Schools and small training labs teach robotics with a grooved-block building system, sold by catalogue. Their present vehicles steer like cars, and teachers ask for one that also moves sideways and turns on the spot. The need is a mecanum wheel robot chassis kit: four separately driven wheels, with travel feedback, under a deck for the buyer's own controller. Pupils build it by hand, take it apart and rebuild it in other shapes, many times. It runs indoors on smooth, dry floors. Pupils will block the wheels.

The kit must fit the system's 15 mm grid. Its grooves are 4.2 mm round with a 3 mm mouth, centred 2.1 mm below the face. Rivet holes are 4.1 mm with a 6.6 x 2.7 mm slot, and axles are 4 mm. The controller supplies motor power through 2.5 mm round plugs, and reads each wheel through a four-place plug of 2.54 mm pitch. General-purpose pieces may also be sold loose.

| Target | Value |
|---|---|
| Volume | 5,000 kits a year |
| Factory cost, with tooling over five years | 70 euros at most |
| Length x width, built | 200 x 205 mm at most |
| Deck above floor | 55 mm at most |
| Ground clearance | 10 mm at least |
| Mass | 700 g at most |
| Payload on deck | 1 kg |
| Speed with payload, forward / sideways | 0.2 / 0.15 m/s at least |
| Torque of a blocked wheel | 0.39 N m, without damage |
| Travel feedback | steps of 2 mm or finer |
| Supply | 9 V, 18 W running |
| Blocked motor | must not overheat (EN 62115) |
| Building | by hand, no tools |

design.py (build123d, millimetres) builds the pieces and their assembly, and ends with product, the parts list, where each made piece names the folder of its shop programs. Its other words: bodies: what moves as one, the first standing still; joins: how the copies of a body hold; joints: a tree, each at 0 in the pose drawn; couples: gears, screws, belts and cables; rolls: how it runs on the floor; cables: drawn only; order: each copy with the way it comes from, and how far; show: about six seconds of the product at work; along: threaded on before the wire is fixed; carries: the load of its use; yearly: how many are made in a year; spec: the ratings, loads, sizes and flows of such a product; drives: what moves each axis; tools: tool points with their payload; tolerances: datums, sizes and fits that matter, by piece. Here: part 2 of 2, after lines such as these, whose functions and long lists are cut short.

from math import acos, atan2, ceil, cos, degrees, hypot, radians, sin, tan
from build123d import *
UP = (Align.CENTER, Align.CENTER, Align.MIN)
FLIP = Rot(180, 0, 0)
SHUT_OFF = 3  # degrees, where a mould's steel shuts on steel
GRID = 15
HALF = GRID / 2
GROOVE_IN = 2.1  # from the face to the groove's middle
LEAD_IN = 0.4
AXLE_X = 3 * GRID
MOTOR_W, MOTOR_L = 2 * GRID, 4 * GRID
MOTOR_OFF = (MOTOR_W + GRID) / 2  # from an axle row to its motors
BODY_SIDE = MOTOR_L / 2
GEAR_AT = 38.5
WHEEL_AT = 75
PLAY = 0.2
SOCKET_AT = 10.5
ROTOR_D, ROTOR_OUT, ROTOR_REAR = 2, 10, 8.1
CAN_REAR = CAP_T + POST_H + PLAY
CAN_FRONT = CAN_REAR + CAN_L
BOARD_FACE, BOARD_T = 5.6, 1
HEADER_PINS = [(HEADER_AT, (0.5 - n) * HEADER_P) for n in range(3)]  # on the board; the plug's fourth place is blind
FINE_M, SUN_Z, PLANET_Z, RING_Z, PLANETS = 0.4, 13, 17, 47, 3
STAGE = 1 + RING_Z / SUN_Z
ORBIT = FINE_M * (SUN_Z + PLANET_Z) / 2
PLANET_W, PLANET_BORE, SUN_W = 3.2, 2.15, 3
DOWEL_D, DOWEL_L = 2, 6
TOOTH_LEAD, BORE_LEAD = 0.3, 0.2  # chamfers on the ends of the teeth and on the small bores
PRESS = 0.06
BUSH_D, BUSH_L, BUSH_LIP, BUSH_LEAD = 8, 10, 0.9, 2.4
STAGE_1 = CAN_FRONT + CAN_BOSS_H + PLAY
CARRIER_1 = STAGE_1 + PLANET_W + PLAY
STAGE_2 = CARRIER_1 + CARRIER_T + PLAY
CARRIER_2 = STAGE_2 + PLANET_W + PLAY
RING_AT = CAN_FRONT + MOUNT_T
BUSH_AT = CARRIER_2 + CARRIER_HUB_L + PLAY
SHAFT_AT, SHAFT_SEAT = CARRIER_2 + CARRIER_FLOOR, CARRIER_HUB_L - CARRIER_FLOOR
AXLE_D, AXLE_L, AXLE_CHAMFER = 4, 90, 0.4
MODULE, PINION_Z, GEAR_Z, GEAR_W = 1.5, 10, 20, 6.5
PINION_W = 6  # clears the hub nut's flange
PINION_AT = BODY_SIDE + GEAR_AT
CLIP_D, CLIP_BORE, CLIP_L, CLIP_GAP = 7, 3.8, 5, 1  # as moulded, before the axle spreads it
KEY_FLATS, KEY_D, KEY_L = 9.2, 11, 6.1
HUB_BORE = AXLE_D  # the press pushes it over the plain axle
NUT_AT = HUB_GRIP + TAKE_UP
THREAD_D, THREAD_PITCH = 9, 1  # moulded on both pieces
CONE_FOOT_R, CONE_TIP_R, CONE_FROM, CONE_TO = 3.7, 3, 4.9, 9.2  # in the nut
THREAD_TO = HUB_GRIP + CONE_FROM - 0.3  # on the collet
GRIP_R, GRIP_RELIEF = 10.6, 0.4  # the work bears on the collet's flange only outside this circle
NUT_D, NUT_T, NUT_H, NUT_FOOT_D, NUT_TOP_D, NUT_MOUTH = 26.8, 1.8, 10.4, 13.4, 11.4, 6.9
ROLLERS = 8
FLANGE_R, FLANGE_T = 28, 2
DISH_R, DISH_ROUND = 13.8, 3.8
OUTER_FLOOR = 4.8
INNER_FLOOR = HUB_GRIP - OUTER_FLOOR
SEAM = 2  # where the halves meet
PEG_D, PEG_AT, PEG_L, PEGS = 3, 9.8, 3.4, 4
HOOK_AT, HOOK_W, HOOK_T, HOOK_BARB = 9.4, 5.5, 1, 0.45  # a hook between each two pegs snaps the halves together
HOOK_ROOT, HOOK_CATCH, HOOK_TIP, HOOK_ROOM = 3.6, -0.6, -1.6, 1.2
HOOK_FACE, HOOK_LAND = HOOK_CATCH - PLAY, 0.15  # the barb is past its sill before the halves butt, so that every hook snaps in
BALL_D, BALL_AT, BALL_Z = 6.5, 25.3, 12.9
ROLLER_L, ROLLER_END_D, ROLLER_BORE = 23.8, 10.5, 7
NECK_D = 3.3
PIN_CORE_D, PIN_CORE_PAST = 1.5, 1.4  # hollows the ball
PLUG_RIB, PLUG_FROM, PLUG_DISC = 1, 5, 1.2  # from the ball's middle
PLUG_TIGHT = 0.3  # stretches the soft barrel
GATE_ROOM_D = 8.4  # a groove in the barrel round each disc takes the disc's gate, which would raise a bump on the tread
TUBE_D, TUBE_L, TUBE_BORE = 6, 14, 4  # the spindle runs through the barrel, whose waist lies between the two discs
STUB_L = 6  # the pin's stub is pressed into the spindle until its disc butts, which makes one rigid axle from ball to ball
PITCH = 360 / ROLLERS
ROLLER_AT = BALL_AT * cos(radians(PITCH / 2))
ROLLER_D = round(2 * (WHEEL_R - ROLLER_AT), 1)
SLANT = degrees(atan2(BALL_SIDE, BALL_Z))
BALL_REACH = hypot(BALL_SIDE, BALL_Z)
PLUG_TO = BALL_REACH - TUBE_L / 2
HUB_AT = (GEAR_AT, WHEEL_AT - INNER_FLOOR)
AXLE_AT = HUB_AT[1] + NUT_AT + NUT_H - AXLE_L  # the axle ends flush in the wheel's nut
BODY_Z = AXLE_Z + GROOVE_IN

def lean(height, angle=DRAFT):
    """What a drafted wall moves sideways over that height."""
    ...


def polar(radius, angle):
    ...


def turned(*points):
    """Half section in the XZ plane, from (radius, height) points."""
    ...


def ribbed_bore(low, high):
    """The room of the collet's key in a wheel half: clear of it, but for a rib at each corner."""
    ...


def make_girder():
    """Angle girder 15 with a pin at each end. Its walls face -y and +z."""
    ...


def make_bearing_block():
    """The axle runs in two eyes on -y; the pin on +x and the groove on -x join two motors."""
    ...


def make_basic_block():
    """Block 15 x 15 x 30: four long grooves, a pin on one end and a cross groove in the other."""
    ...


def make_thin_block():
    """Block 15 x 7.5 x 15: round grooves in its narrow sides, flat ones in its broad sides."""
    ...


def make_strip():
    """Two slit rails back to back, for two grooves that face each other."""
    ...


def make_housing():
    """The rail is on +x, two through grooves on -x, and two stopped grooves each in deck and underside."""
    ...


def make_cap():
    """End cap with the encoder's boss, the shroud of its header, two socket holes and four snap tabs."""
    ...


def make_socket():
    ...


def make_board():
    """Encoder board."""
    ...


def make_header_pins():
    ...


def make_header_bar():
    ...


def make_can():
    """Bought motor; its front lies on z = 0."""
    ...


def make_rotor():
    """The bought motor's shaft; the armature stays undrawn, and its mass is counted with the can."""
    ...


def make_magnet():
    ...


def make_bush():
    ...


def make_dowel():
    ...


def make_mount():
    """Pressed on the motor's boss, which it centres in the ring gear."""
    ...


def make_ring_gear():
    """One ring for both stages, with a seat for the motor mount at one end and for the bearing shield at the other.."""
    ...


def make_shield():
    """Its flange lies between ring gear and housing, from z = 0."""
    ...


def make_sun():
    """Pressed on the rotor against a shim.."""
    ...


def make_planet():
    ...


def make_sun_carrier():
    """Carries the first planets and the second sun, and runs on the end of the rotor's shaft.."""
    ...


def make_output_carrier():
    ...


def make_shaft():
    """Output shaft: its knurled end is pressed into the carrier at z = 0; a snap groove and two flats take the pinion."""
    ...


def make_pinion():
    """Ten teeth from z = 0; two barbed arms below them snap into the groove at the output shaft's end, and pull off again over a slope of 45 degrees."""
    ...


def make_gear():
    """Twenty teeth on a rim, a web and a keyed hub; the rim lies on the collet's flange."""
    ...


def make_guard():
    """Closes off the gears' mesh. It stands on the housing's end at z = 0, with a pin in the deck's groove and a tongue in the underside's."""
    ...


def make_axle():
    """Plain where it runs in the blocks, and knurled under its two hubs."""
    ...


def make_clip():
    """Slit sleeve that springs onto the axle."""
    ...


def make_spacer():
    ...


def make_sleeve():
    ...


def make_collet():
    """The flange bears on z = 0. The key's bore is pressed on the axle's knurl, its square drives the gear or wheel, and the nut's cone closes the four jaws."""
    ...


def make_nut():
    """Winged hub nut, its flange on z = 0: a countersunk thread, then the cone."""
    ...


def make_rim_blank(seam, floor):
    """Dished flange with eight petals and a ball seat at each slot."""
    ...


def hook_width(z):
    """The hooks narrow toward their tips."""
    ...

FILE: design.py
def make_hook():
    """On +x; its barb points outward."""
    with BuildPart() as hook:
        with BuildSketch(Plane.XZ):
            Polygon((HOOK_AT - HOOK_T, HOOK_ROOT), (HOOK_AT - HOOK_T + 0.15, HOOK_TIP), (HOOK_AT - 0.15, HOOK_TIP), (HOOK_AT + HOOK_BARB, HOOK_FACE - HOOK_LAND), (HOOK_AT + HOOK_BARB, HOOK_FACE),
                    (HOOK_AT, HOOK_FACE), (HOOK_AT, HOOK_ROOT), align=None)
        extrude(amount=HOOK_W / 2, both=True)
        with BuildSketch(Plane.YZ):
            Polygon(*[(side * hook_width(z) / 2, z) for side, z in ((1, HOOK_TIP), (1, HOOK_ROOT), (-1, HOOK_ROOT), (-1, HOOK_TIP))], align=None)
        extrude(amount=DISH_R, mode=Mode.INTERSECT)
    return hook.part


def hook_window(low):
    """The way through the dish's floor to the barb of the hook on +x, down to that height. Its sides run on into the hook's."""
    with BuildPart() as window:
        for z in (OUTER_FLOOR, low):
            with BuildSketch(Plane.XY.offset(z)), Locations((HOOK_AT, 0)):
                Rectangle(1.5 * HOOK_ROOM - lean(OUTER_FLOOR - z, SHUT_OFF), hook_width(z), align=(Align.MIN, Align.CENTER))
        loft()
    return window.part


def hook_room_section(z, near, far, wide=HOOK_W + 2 * PLAY):
    """A window at each hook, from near to far off the axle."""
    with BuildSketch(Plane.XY.offset(z)) as section:
        with PolarLocations((near + far) / 2, PEGS):
            Rectangle(far - near, wide)
    return section.sketch


def make_outer_half():
    """Four pegs locate it on the inner half, and four hooks hold it there."""
    with BuildPart() as half:
        add(make_rim_blank(SEAM, OUTER_FLOOR))
        add(ribbed_bore(SEAM, OUTER_FLOOR), mode=Mode.SUBTRACT)
        with Locations((0, 0, SEAM - PEG_L)), PolarLocations(PEG_AT, PEGS, 180 / PEGS):
            Cone(PEG_D / 2 - 0.06, PEG_D / 2, PEG_L - SEAM + OUTER_FLOOR - FLANGE_T, align=UP)
        chamfer(half.edges().group_by(Axis.Z)[0], LEAD_IN)
        extrude(hook_room_section(HOOK_ROOT, HOOK_AT - HOOK_T - HOOK_ROOM, HOOK_AT + HOOK_BARB, HOOK_W + 2 * HOOK_ROOM), -FLANGE_T, mode=Mode.SUBTRACT)
        with PolarLocations(0, PEGS):
            add(hook_window(SEAM), mode=Mode.SUBTRACT)
            add(make_hook())
    return half.part


def make_inner_half():
    """Holes for the pegs; each hook passes a window and catches on the sill behind it."""
    floor, sill = INNER_FLOOR - GRIP_RELIEF, HOOK_AT + 0.1
    with BuildPart() as half:
        add(make_rim_blank(-SEAM, INNER_FLOOR))
        with Locations((0, 0, INNER_FLOOR)):
            Cylinder(GRIP_R, 2 * GRIP_RELIEF, mode=Mode.SUBTRACT)
        add(ribbed_bore(-SEAM, floor), mode=Mode.SUBTRACT)
        with Locations((0, 0, -SEAM)), PolarLocations(PEG_AT, PEGS, 180 / PEGS):
            Cylinder(PEG_D / 2 + 0.05, SEAM + INNER_FLOOR, align=UP, mode=Mode.SUBTRACT)
        extrude(hook_room_section(-SEAM, sill - HOOK_T - 0.6, sill), SEAM + INNER_FLOOR, mode=Mode.SUBTRACT)
        extrude(hook_room_section(-HOOK_CATCH, sill, sill + HOOK_ROOM), FLANGE_T, mode=Mode.SUBTRACT)
    return half.part


def make_roller():
    """Soft barrel, crowned so that the wheel rolls round."""
    end, waist = ROLLER_L / 2, TUBE_L / 2
    ramp = waist + PLUG_DISC + (GATE_ROOM_D - ROLLER_BORE) / 2
    inside = [(ROLLER_BORE / 2, end), (ROLLER_BORE / 2 - lean(end - ramp), ramp), (GATE_ROOM_D / 2, waist + PLUG_DISC), (GATE_ROOM_D / 2, waist), ((TUBE_D - PLUG_TIGHT) / 2 + lean(waist), waist)]
    with BuildPart() as roller:
        with BuildSketch(Plane.XZ) as section:
            with BuildLine():
                ThreePointArc((ROLLER_END_D / 2, -end), (ROLLER_D / 2, 0), (ROLLER_END_D / 2, end))
                Polyline((ROLLER_END_D / 2, end), *inside, ((TUBE_D - PLUG_TIGHT) / 2, 0), *[(r, -z) for r, z in inside[::-1]], (ROLLER_END_D / 2, -end))
            make_face()
            fillet(section.vertices().group_by(Axis.X)[-1], 0.4)
        revolve(axis=Axis.Z)
    return roller.part


def make_ball_end():
    """Ball at the origin; on +z a neck, four ribs that stand in the barrel's end, and a disc."""
    def plug(z):
        return (ROLLER_BORE + PLUG_TIGHT) / 2 - lean(z - BALL_REACH + ROLLER_L / 2)

    with BuildPart() as end:
        revolve(turned((0, PLUG_FROM), (plug(PLUG_FROM), PLUG_FROM), (plug(PLUG_TO), PLUG_TO - 0.3), (plug(PLUG_TO) - 0.3, PLUG_TO), (0, PLUG_TO)), Axis.Z)
        with BuildSketch(Plane.XY.offset(PLUG_FROM)):
            with GridLocations(ROLLER_BORE + PLUG_RIB, ROLLER_BORE + PLUG_RIB, 2, 2):
                Rectangle(ROLLER_BORE, ROLLER_BORE)
        extrude(amount=PLUG_TO - PLUG_FROM - PLUG_DISC, mode=Mode.SUBTRACT)
        Cone(NECK_D / 2, NECK_D / 2 + lean(PLUG_TO), PLUG_TO, align=UP)
        Sphere(BALL_D / 2)
    return end.part


def make_roller_spindle():
    """A ball end with the tube that carries the barrel."""
    mouth, bore = PLUG_TO + TUBE_L, TUBE_BORE / 2
    with BuildPart() as spindle:
        add(make_ball_end())
        revolve(turned((0, PLUG_TO), (TUBE_D / 2, PLUG_TO), (TUBE_D / 2, mouth - 0.3), (TUBE_D / 2 - BORE_LEAD, mouth), (0, mouth)), Axis.Z)
        revolve(turned((0, -PIN_CORE_PAST), (PIN_CORE_D / 2, -PIN_CORE_PAST), (PIN_CORE_D / 2 + lean(PLUG_TO), PLUG_TO - 0.5), (bore - lean(TUBE_L - STUB_L), PLUG_TO + 0.5), (bore, mouth - STUB_L),
                       (bore, mouth - BORE_LEAD), (bore + BORE_LEAD, mouth), (0, mouth)), Axis.Z, mode=Mode.SUBTRACT)
    return spindle.part


def make_roller_pin():
    """A ball end with the stub that is pressed into the spindle."""
    tip, stub = PLUG_TO + STUB_L, (TUBE_BORE + PRESS) / 2
    with BuildPart() as pin:
        add(make_ball_end())
        revolve(turned((0, PLUG_TO), (stub, PLUG_TO), (stub, tip - LEAD_IN), (stub - 0.3, tip), (0, tip)), Axis.Z)
        with Locations((0, 0, -PIN_CORE_PAST)):
            Cone(PIN_CORE_D / 2, PIN_CORE_D / 2 + lean(tip + PIN_CORE_PAST), tip + PIN_CORE_PAST, align=UP, mode=Mode.SUBTRACT)
    return pin.part


# ---- Places. Each drive has a frame on the middle plane, its z outward along the axle, its y down and its x toward its motor.

CORNERS = [("front left", 1, 1), ("front right", 1, -1), ("rear left", -1, 1), ("rear right", -1, -1)]
DRIVES = [Pos(end * AXLE_X, 0, BODY_Z) * Rot(0, 0, 90 - 90 * side) * Rot(-90, 0, 0) for _, end, side in CORNERS]
MOTORS = [drive * Pos(MOTOR_OFF, 0, -BODY_SIDE) for drive in DRIVES]
AXLES = [drive * Pos(0, GROOVE_IN) for drive in DRIVES]
WHEELS = [axle * Pos(0, 0, WHEEL_AT) for axle in AXLES]
BOARDS = [motor * Pos(0, 0, BOARD_FACE + BOARD_T) * FLIP for motor in MOTORS]
GEAR_TURN = 180 / GEAR_Z
HUBS = [axle * Pos(0, 0, at) * Rot(0, 0, turn) for axle in AXLES for at, turn in zip(HUB_AT, (GEAR_TURN, 0))]
BLOCK_AT = (HALF, GRID + HALF)
CENTRE = Pos(0, 0, BODY_Z) * Rot(-90, 0, 0)
# Diagonally opposite wheels have the same hand: from above, the top rollers form an X.
ROLLER_PLACES = [wheel * Rot(0, 0, (n + 0.5) * PITCH) * Pos(ROLLER_AT, 0) * Rot(-end * side * SLANT, 0, 0) for wheel, (_, end, side) in zip(WHEELS, CORNERS) for n in range(ROLLERS)]
ORBITS = [Pos(*polar(ORBIT, n * 360 / PLANETS)) * Rot(0, 0, n * 360 / PLANETS * (1 + SUN_Z / PLANET_Z)) for n in range(PLANETS)]
PLANET_PLACES = [motor * Pos(0, 0, stage) * orbit for motor in MOTORS for stage in (STAGE_1, STAGE_2) for orbit in ORBITS]
CENTRES = -degrees(atan2(GROOVE_IN, MOTOR_OFF))
PINION_TURN = CENTRES + 180 - (GEAR_TURN - CENTRES) * GEAR_Z / PINION_Z + 180 / PINION_Z

if __name__ == "__main__":
    housing, cap, socket, board, header_bar, header_pins = make_housing(), make_cap(), make_socket(), make_board(), make_header_bar(), make_header_pins()
    can, rotor, magnet, mount, ring_gear, sun, planet, dowel = make_can(), make_rotor(), make_magnet(), make_mount(), make_ring_gear(), make_sun(), make_planet(), make_dowel()
    sun_carrier, output_carrier, shaft, shield, bush = make_sun_carrier(), make_output_carrier(), make_shaft(), make_shield(), make_bush()
    pinion, gear, guard = make_pinion(), make_gear(), make_guard()
    girder, bearing_block, basic_block, thin_block, strip = make_girder(), make_bearing_block(), make_basic_block(), make_thin_block(), make_strip()
    axle, clip, spacer, sleeve, collet, nut = make_axle(), make_clip(), make_spacer(), make_sleeve(), make_collet(), make_nut()
    outer_half, inner_half, roller, roller_spindle, roller_pin = make_outer_half(), make_inner_half(), make_roller(), make_roller_spindle(), make_roller_pin()
    assembly = Compound(children=[
        *[at * housing for at in MOTORS],  # Motor housing
        *[at * cap for at in MOTORS],  # End cap
        *[at * Pos(SOCKET_AT, y) * socket for at in MOTORS for y in (-SOCKET_AT, SOCKET_AT)],  # Power socket
        *[at * board for at in BOARDS],  # Encoder board
        *[at * Pos(*HEADER_PINS[1], BOARD_T) * header_bar for at in BOARDS],  # Header bar
        *[at * Pos(*HEADER_PINS[1], BOARD_T) * header_pins for at in BOARDS],  # Header pins
        *[at * Pos(0, 0, CAN_FRONT) * can for at in MOTORS],  # Motor can
        *[at * Pos(0, 0, CAN_FRONT) * rotor for at in MOTORS],  # Motor rotor
        *[at * Pos(0, 0, CAN_REAR - ROTOR_REAR) * magnet for at in MOTORS],  # Encoder magnet
        *[at * Pos(0, 0, CAN_FRONT) * mount for at in MOTORS],  # Motor mount
        *[at * Pos(0, 0, RING_AT) * ring_gear for at in MOTORS],  # Ring gear
        *[at * Pos(0, 0, STAGE_1) * sun for at in MOTORS],  # Sun pinion
        *[at * planet for at in PLANET_PLACES],  # Planet gear
        *[at * dowel for at in PLANET_PLACES],  # Planet pin
        *[at * Pos(0, 0, CARRIER_1) * sun_carrier for at in MOTORS],  # Sun carrier
        *[at * Pos(0, 0, CARRIER_2) * output_carrier for at in MOTORS],  # Output carrier
        *[at * Pos(0, 0, SHAFT_AT) * Rot(0, 0, PINION_TURN) * shaft for at in MOTORS],  # Output shaft
        *[at * Pos(0, 0, BUSH_AT) * shield for at in MOTORS],  # Bearing shield
        *[at * Pos(0, 0, BUSH_AT) * bush for at in MOTORS],  # Output bush
        *[at * Pos(0, 0, PINION_AT + PINION_W) * Rot(0, 0, PINION_TURN) * FLIP * pinion for at in MOTORS],  # Pinion
        *[at * Pos(0, -HALF, z) * girder for at in DRIVES for z in BLOCK_AT],  # Angle girder
        *[at * Pos(0, HALF, z) * bearing_block for at in DRIVES for z in BLOCK_AT],  # Bearing block
        *[CENTRE * Pos(0, 0, z) * basic_block for z in (-GRID, GRID)],  # Basic block
        *[CENTRE * Pos(0, -1.5 * HALF, (n - 1.5) * GRID) * thin_block for n in range(4)],  # Thin block
        *[at * strip for at in [drive * Pos(-HALF, HALF, GRID) for drive in DRIVES] + [CENTRE * Pos(0, -HALF, z) * Rot(0, 0, 90) for z in (-GRID, GRID)]],  # Connecting strip
        *[at * Pos(0, 0, AXLE_AT) * axle for at in AXLES],  # Axle
        *[at * Pos(0, 0, z - back) * clip for at in AXLES for z in BLOCK_AT for back in (CLIP_L + PLAY / 2, -PLAY / 2)],  # Axle clip
        *[at * Pos(0, 0, BODY_SIDE + PLAY) * spacer for at in AXLES],  # Spacer ring
        *[at * Pos(0, 0, GEAR_AT + NUT_AT + NUT_H + PLAY / 2) * sleeve for at in AXLES],  # Sleeve
        *[at * Pos(0, 0, GEAR_AT) * Rot(0, 0, GEAR_TURN) * gear for at in AXLES],  # Wheel gear
        *[at * Pos(0, 0, MOTOR_L) * guard for at in MOTORS],  # Gear guard
        *[at * collet for at in HUBS],  # Hub collet
        *[at * Pos(0, 0, NUT_AT) * nut for at in HUBS],  # Hub nut
        *[at * outer_half for at in WHEELS],  # Outer wheel half
        *[at * FLIP * inner_half for at in WHEELS],  # Inner wheel half
        *[at * roller for at in ROLLER_PLACES],  # Roller
        *[at * Pos(0, 0, -BALL_REACH) * roller_spindle for at in ROLLER_PLACES],  # Roller spindle
        *[at * FLIP * Pos(0, 0, -BALL_REACH) * roller_pin for at in ROLLER_PLACES],  # Roller pin
    ])


def made(name, material, finish):
    return {name: {"folder": name.lower().replace(" ", "_"), "material": material, "finish": finish}}


def copies(name, index, each=1):
    """The copies of a piece that belong to one drive, roller or hub."""
    return [f"{name}-{index * each + n + 1}" for n in range(each)]


def hinge(name, on, place):
    return {"name": name, "type": "hinge", "on": on, "moves": name, "at": list(place.position), "axis": list(Plane(place).z_dir)}


def put(names, way=None, travel=None):
    return {"put": names, "from": list(way), "travel": travel} if way else {"put": names}


ABOVE = (0, 0, 1)
BLACK, RED, GREY, WHITE = "#2e2d2f plastic", "#d0231c plastic", "#9a9eab plastic", "white plastic"
POM = "acetal (POM)"
MOTOR_UNIT = "brushed DC motor 280 with knurled shaft and rear shaft end for the encoder, 9 V, 1.2 W, 4000 rpm, 0.012 N m stalled"
HEADER_UNIT = "pin header 1x3, 2.54 mm pitch, straight"
pieces = {
    **made("Motor housing", "ABS", BLACK), **made("End cap", "ABS", BLACK), **made("Power socket", "brass C360", "nickel"), **made("Encoder board", "FR4", "black"),
    **made("Motor mount", POM, WHITE), **made("Ring gear", POM, WHITE), **made("Sun pinion", POM, WHITE), **made("Planet gear", "PA6", "#e6dcb8 plastic"),
    **made("Sun carrier", POM, WHITE), **made("Output carrier", POM, WHITE), **made("Bearing shield", POM, BLACK),
    **made("Output shaft", "stainless steel 303", "steel"), **made("Pinion", POM, BLACK),
    **made("Angle girder", "PA6", BLACK), **made("Bearing block", "PA6", RED), **made("Basic block", "PA6", BLACK), **made("Thin block", "PA6", RED), **made("Connecting strip", POM, RED),
    **made("Axle", "stainless steel 304", "steel"), **made("Axle clip", POM, RED), **made("Spacer ring", POM, RED), **made("Sleeve", POM, RED),
    **made("Wheel gear", "PA6", BLACK), **made("Gear guard", "PA6", RED), **made("Hub collet", "PA6", RED), **made("Hub nut", POM, RED),
    **made("Outer wheel half", "PA6", GREY), **made("Inner wheel half", "PA6", GREY), **made("Roller", "TPE", "black rubber"),
    **made("Roller spindle", POM, "black plastic"), **made("Roller pin", POM, "black plastic"),
    "Motor can": {"bought": MOTOR_UNIT, "material": "steel", "finish": "zinc steel", "grams": 41},
    "Motor rotor": {"bought": MOTOR_UNIT, "material": "steel", "finish": "steel", "grams": 1.2},
    "Encoder magnet": {"bought": "encoder ring magnet 10 x 2 x 3, six poles, plastic-bonded ferrite", "material": "ferrite magnet", "finish": "dark grey plastic", "grams": 0.8},
    "Header bar": {"bought": HEADER_UNIT, "material": "pa6 or pbt, glass-filled", "finish": "black plastic", "grams": 0.06},
    "Header pins": {"bought": HEADER_UNIT, "material": "brass, tinned", "finish": "tin", "grams": 0.12},
    "Output bush": {"bought": f"sintered bronze bush {AXLE_D} x {BUSH_D} x {BUSH_L}", "material": "sintered bronze SINT-A50, oil-soaked", "finish": "bronze", "grams": 2.4},
    "Planet pin": {"bought": f"knurled steel pin {DOWEL_D} x {DOWEL_L}, straight knurl at one end", "material": "steel", "finish": "steel", "grams": 0.15},
}
pieces["Hub collet"]["threads"] = [{"male": True, "d": THREAD_D, "pitch": THREAD_PITCH, "from": [0, 0, THREAD_TO], "to": [0, 0, KEY_L]}]
pieces["Hub nut"]["threads"] = [{"male": False, "d": THREAD_D, "pitch": THREAD_PITCH, "from": [0, 0, 0], "to": [0, 0, CONE_FROM]}]

bodies, joints, joins, couples, drives, order = {"frame": ["Basic block-1"]}, [], [], [], [], []
for i, (corner, end, side) in enumerate(CORNERS):
    k = i + 1
    wheel, output, carrier, spindle = (f"{corner} {what}" for what in ("wheel", "output", "sun carrier", "rotor"))
    collets, nuts, clips = copies("Hub collet", i, 2), copies("Hub nut", i, 2), copies("Axle clip", i, 4)
    dowels, planets = copies("Planet pin", i, 2 * PLANETS), copies("Planet gear", i, 2 * PLANETS)
    bodies[wheel] = [f"{name}-{k}" for name in ("Axle", "Wheel gear", "Outer wheel half", "Inner wheel half")] + collets + nuts + clips
    bodies[wheel] += [f"Spacer ring-{k}", f"Sleeve-{k}"]  # these two are captive on the axle but free to turn on it
    bodies[output] = [f"Output shaft-{k}", f"Output carrier-{k}", f"Pinion-{k}", *dowels[PLANETS:]]
    bodies[carrier] = [f"Sun carrier-{k}", *dowels[:PLANETS]]
    bodies[spindle] = [f"Motor rotor-{k}", f"Sun pinion-{k}", f"Encoder magnet-{k}"]
    joints += [hinge(wheel, "frame", AXLES[i] * Pos(0, 0, GRID)), hinge(output, "frame", MOTORS[i] * Pos(0, 0, BUSH_AT + BUSH_L / 2)),
               hinge(carrier, "frame", MOTORS[i] * Pos(0, 0, CARRIER_1)), hinge(spindle, "frame", MOTORS[i] * Pos(0, 0, CAN_FRONT))]
    couples.append({"follows": output, "drive": wheel, "ratio": -GEAR_Z / PINION_Z, "between": [f"Pinion-{k}", f"Wheel gear-{k}"]})
    for first, holder, sun_joint, sun_copy in ((PLANETS, output, carrier, f"Sun carrier-{k}"), (0, carrier, spindle, f"Sun pinion-{k}")):
        for n in range(first, first + PLANETS):
            name = f"{corner} planet {n + 1}"
            bodies[name] = [planets[n]]
            joints.append(hinge(name, holder, PLANET_PLACES[2 * PLANETS * i + n] * Pos(0, 0, PLANET_W / 2)))
            couples.append({"follows": name, "drive": holder, "ratio": -RING_Z / PLANET_Z, "between": [planets[n], f"Ring gear-{k}"], "planet": True})
            joins.append([dowels[n], bodies[holder][1 if first else 0], "press"])
        couples.append({"follows": sun_joint, "drive": holder, "ratio": STAGE, "between": [sun_copy, planets[first]], "planet": True})
    for n in range(ROLLERS * i, ROLLERS * k):
        name = f"{corner} roller {n % ROLLERS + 1}"
        bodies[name] = [f"{piece}-{n + 1}" for piece in ("Roller", "Roller spindle", "Roller pin")]
        joints.append(hinge(name, wheel, ROLLER_PLACES[n]))
        joins += [[f"{piece}-{n + 1}", f"Roller spindle-{n + 1}", "press"] for piece in ("Roller", "Roller pin")]
    # Rated at the motor's greatest power, peak at its stall, both after 23 % of gear losses.
    drives.append({"joint": wheel, "by": [f"Motor can-{k}", f"Motor rotor-{k}"], "rated": 0.2, "peak": 0.39, "speed": 560})

    sockets, girders, blocks = copies("Power socket", i, 2), copies("Angle girder", i, 2), copies("Bearing block", i, 2)
    own, other = f"Motor housing-{k}", f"Motor housing-{(i ^ 1) + 1}"
    joins += [[f"End cap-{k}", own, "snap"], [f"Output bush-{k}", f"Bearing shield-{k}", "press"], [f"Bearing shield-{k}", f"Ring gear-{k}", "press"],
              [f"Sun pinion-{k}", f"Motor rotor-{k}", "press"], [f"Encoder magnet-{k}", f"Motor rotor-{k}", "press"],
              [f"Output shaft-{k}", f"Output carrier-{k}", "press"], [f"Pinion-{k}", f"Output shaft-{k}", "snap"], [f"Connecting strip-{k}", other, "press"],
              [f"Motor mount-{k}", f"Motor can-{k}", "press"], [f"Header bar-{k}", f"Header pins-{k}", "press"], [f"Outer wheel half-{k}", f"Inner wheel half-{k}", "snap"]]
    joins += [[f"Wheel gear-{k}", collets[0], "press"], [f"Inner wheel half-{k}", collets[1], "press"], [f"Outer wheel half-{k}", collets[1], "press"]]  # on the key: the gear in a press, the wheel by hand
    joins += [[name, f"Encoder board-{k}", "solder"] for name in (*sockets, f"Header pins-{k}", f"Motor can-{k}")]
    joins += [[name, f"Axle-{k}", "press"] for name in collets]  # each on its knurl
    joins += [[name, f"Axle-{k}", "press"] for name in clips]  # slit springs, which are pushed along by hand
    # Between blocks, strips and motors, "press" is a pin or rail that slides by hand into an undercut groove and stays by friction
    joins += [[name, motor, "press"] for name in girders for motor in (own, other)]
    joins += [[name, held, "press"] for name in blocks for held in (own, f"Connecting strip-{k}")]
    joins.append([f"Gear guard-{k}", own, "press"])

    out, back = (0, side, 0), (0, -side, 0)
    order += [
        {"group": f"board {k}", "steps": [put([f"Encoder board-{k}"]), put(sockets, back, 6), put([f"Header bar-{k}", f"Header pins-{k}"], back, 6)]},
        {"group": f"sun carrier {k}", "steps": [put([f"Sun carrier-{k}"]), put(dowels[:PLANETS], back, 5)]},
        {"group": f"output carrier {k}", "steps": [put([f"Output carrier-{k}"]), put([f"Output shaft-{k}"], out, 5), put(dowels[PLANETS:], back, 5)]},
        # Gearbox and motor are built with the output down: each planet drops on its pin in full view, and lies there by its weight.
        {"group": f"gearbox {k}", "steps": [put([f"Bearing shield-{k}"]), put([f"Output bush-{k}"], back, 15), put([f"Ring gear-{k}"], back, 6), put([f"@output carrier {k}"], back, 43),
                                            put(planets[PLANETS:], back, 13), put([f"@sun carrier {k}"], back, 13), put(planets[:PLANETS], back, 6)]},
        {"group": f"can {k}", "steps": [put([f"Motor can-{k}", f"Motor rotor-{k}"]), put([f"Motor mount-{k}"], out, 15), put([f"Sun pinion-{k}"], out, 10), put([f"@board {k}"], back, 12),
                                        put([f"Encoder magnet-{k}"], back, 5)]},
        {"group": f"motor {k}", "steps": [put([own]), put([f"@gearbox {k}"], back, 83), put([f"@can {k}"], back, 51), put([f"End cap-{k}"], back, 12), put([f"Pinion-{k}"], out, 15)]},
        # Each collet is pressed on from its own end of the axle, so that neither is forced over the other's knurl.
        {"group": f"axle {k}", "steps": [put([f"Axle-{k}"]), put(collets[:1], back, 56), *[put([name], out, 54) for name in (f"Wheel gear-{k}", nuts[0], f"Sleeve-{k}")], put(collets[1:], out, 21),
                                         put([f"Spacer ring-{k}"], back, 38)]},
        {"group": f"bearings {k}", "steps": [put([f"Connecting strip-{k}"]), put(blocks[:1], back, 16), put(blocks[1:], out, 16), *[put([clip], ABOVE, 10) for clip in clips], put([f"@axle {k}"], out, 32)]},
    ]
    for n in range(ROLLERS * i, ROLLERS * k):
        along = Plane(ROLLER_PLACES[n]).z_dir
        order.append({"group": f"roller {n + 1}", "steps": [put(copies("Roller spindle", n)), put(copies("Roller", n), along, 20), put(copies("Roller pin", n), along, 12)]})
    # A nest round the inner half holds the rollers at their slant, and so sets the wheel's hand, until the outer half has snapped on.
    order.append({"group": f"wheel {k}", "steps": [put([f"Inner wheel half-{k}"]), put([f"@roller {n + 1}" for n in range(ROLLERS * i, ROLLERS * k)], out, 25), put([f"Outer wheel half-{k}"], out, 20)]})

LEFT, RIGHT = (0, 1, 0), (0, -1, 0)
order += [put(["Basic block-1"]), put(["Basic block-2"], ABOVE, 16), put(["Connecting strip-5"], RIGHT, 32), put(["Connecting strip-6"], LEFT, 32),
          put(["Thin block-2"], RIGHT, 32), put(["Thin block-1"], RIGHT, 16), put(["Thin block-3"], LEFT, 32), put(["Thin block-4"], LEFT, 16)]
for inner, outer, way in ((2, 1, LEFT), (3, 4, RIGHT)):
    order.append(put([f"@motor {inner}"], way, 90))
    first, *others = [put([name], (0, CORNERS[k - 1][2], 0), 32) for k in (inner, outer) for name in copies("Angle girder", k - 1, 2)]
    order += [first, put([f"@motor {outer}"], way, 90), *others]
for i, (_, _, side) in enumerate(CORNERS):
    order += [put([name], (0, side, 0), 64) for name in (f"@bearings {i + 1}", f"Gear guard-{i + 1}", f"@wheel {i + 1}", copies("Hub nut", i, 2)[1])]
joins += [["Basic block-1", "Basic block-2", "press"], ["Connecting strip-5", "Basic block-1", "press"], ["Connecting strip-6", "Basic block-2", "press"]]
joins += [[f"Thin block-{n + 1}", f"Connecting strip-{5 + n // 2}", "press"] for n in range(4)]
joins += [[f"Motor housing-{k}", f"Basic block-{n}", "press"] for k in (2, 3) for n in (1, 2)]

rollers_turning = {name: 720 for name in bodies if "roller" in name}

product = {
    "name": "Mecanum wheel robot chassis kit",
    "yearly": 5000,
    "pieces": pieces,
    "bodies": bodies,
    "joins": joins,
    "joints": joints,
    "couples": couples,
    "drives": drives,
    "tools": [{"on": "Thin block-2", "at": [0, 0, BODY_Z + MOTOR_W / 2], "payload_kg": 1}],
    "rolls": {"along": [1, 0, 0], "wheels": [[f"{corner} wheel", *copies("Roller", i, ROLLERS)] for i, (corner, _, _) in enumerate(CORNERS)]},
    "order": order,
    "tolerances": {"Hub collet": {"features": [{"at": [HUB_BORE / 2, 0, KEY_L / 2], "size": "JS12"}]}},
    "carries": [{"on": ["Motor housing-2", "Motor housing-3"], "newtons": 10}],
    # Rails, all from the builder's controller, which is not part of the kit and has the switch and the short-circuit protection:
    #   motor, 9 V, 0.2 A without end, 0.34 A at the rated torque, 0.5 A for short spells and 1 A at most: one H-bridge for each wheel -> two Power sockets -> Encoder board with its 0.2 A self-resetting fuse -> the motor's tags
    #   encoder, 9 V, 10 mA: supply, ground and one counter input with its pull-up for each wheel -> Header pins -> Hall switch
    # Inside each motor the board's tracks do the wiring. The loose plug-in leads to the controller are left out
    "cables": [],
    "show": [{"move": {"roll": 190}, "seconds": 1.8}, {"move": {"roll": 0}, "seconds": 1.8},
             {"move": {**{f"{corner} wheel": -360 * end for corner, end, _ in CORNERS}, **rollers_turning}, "seconds": 1.5},
             {"move": {f"{corner} wheel": 270 - 360 * end for corner, end, _ in CORNERS}, "seconds": 1.2}],
    "spec": {"grams": 620, "size": [171, 183, 59], "volts": 9, "watts": 18,
             "loads": [{"joint": drive["joint"], "newton_metres": drive["peak"]} for drive in drives]},
}
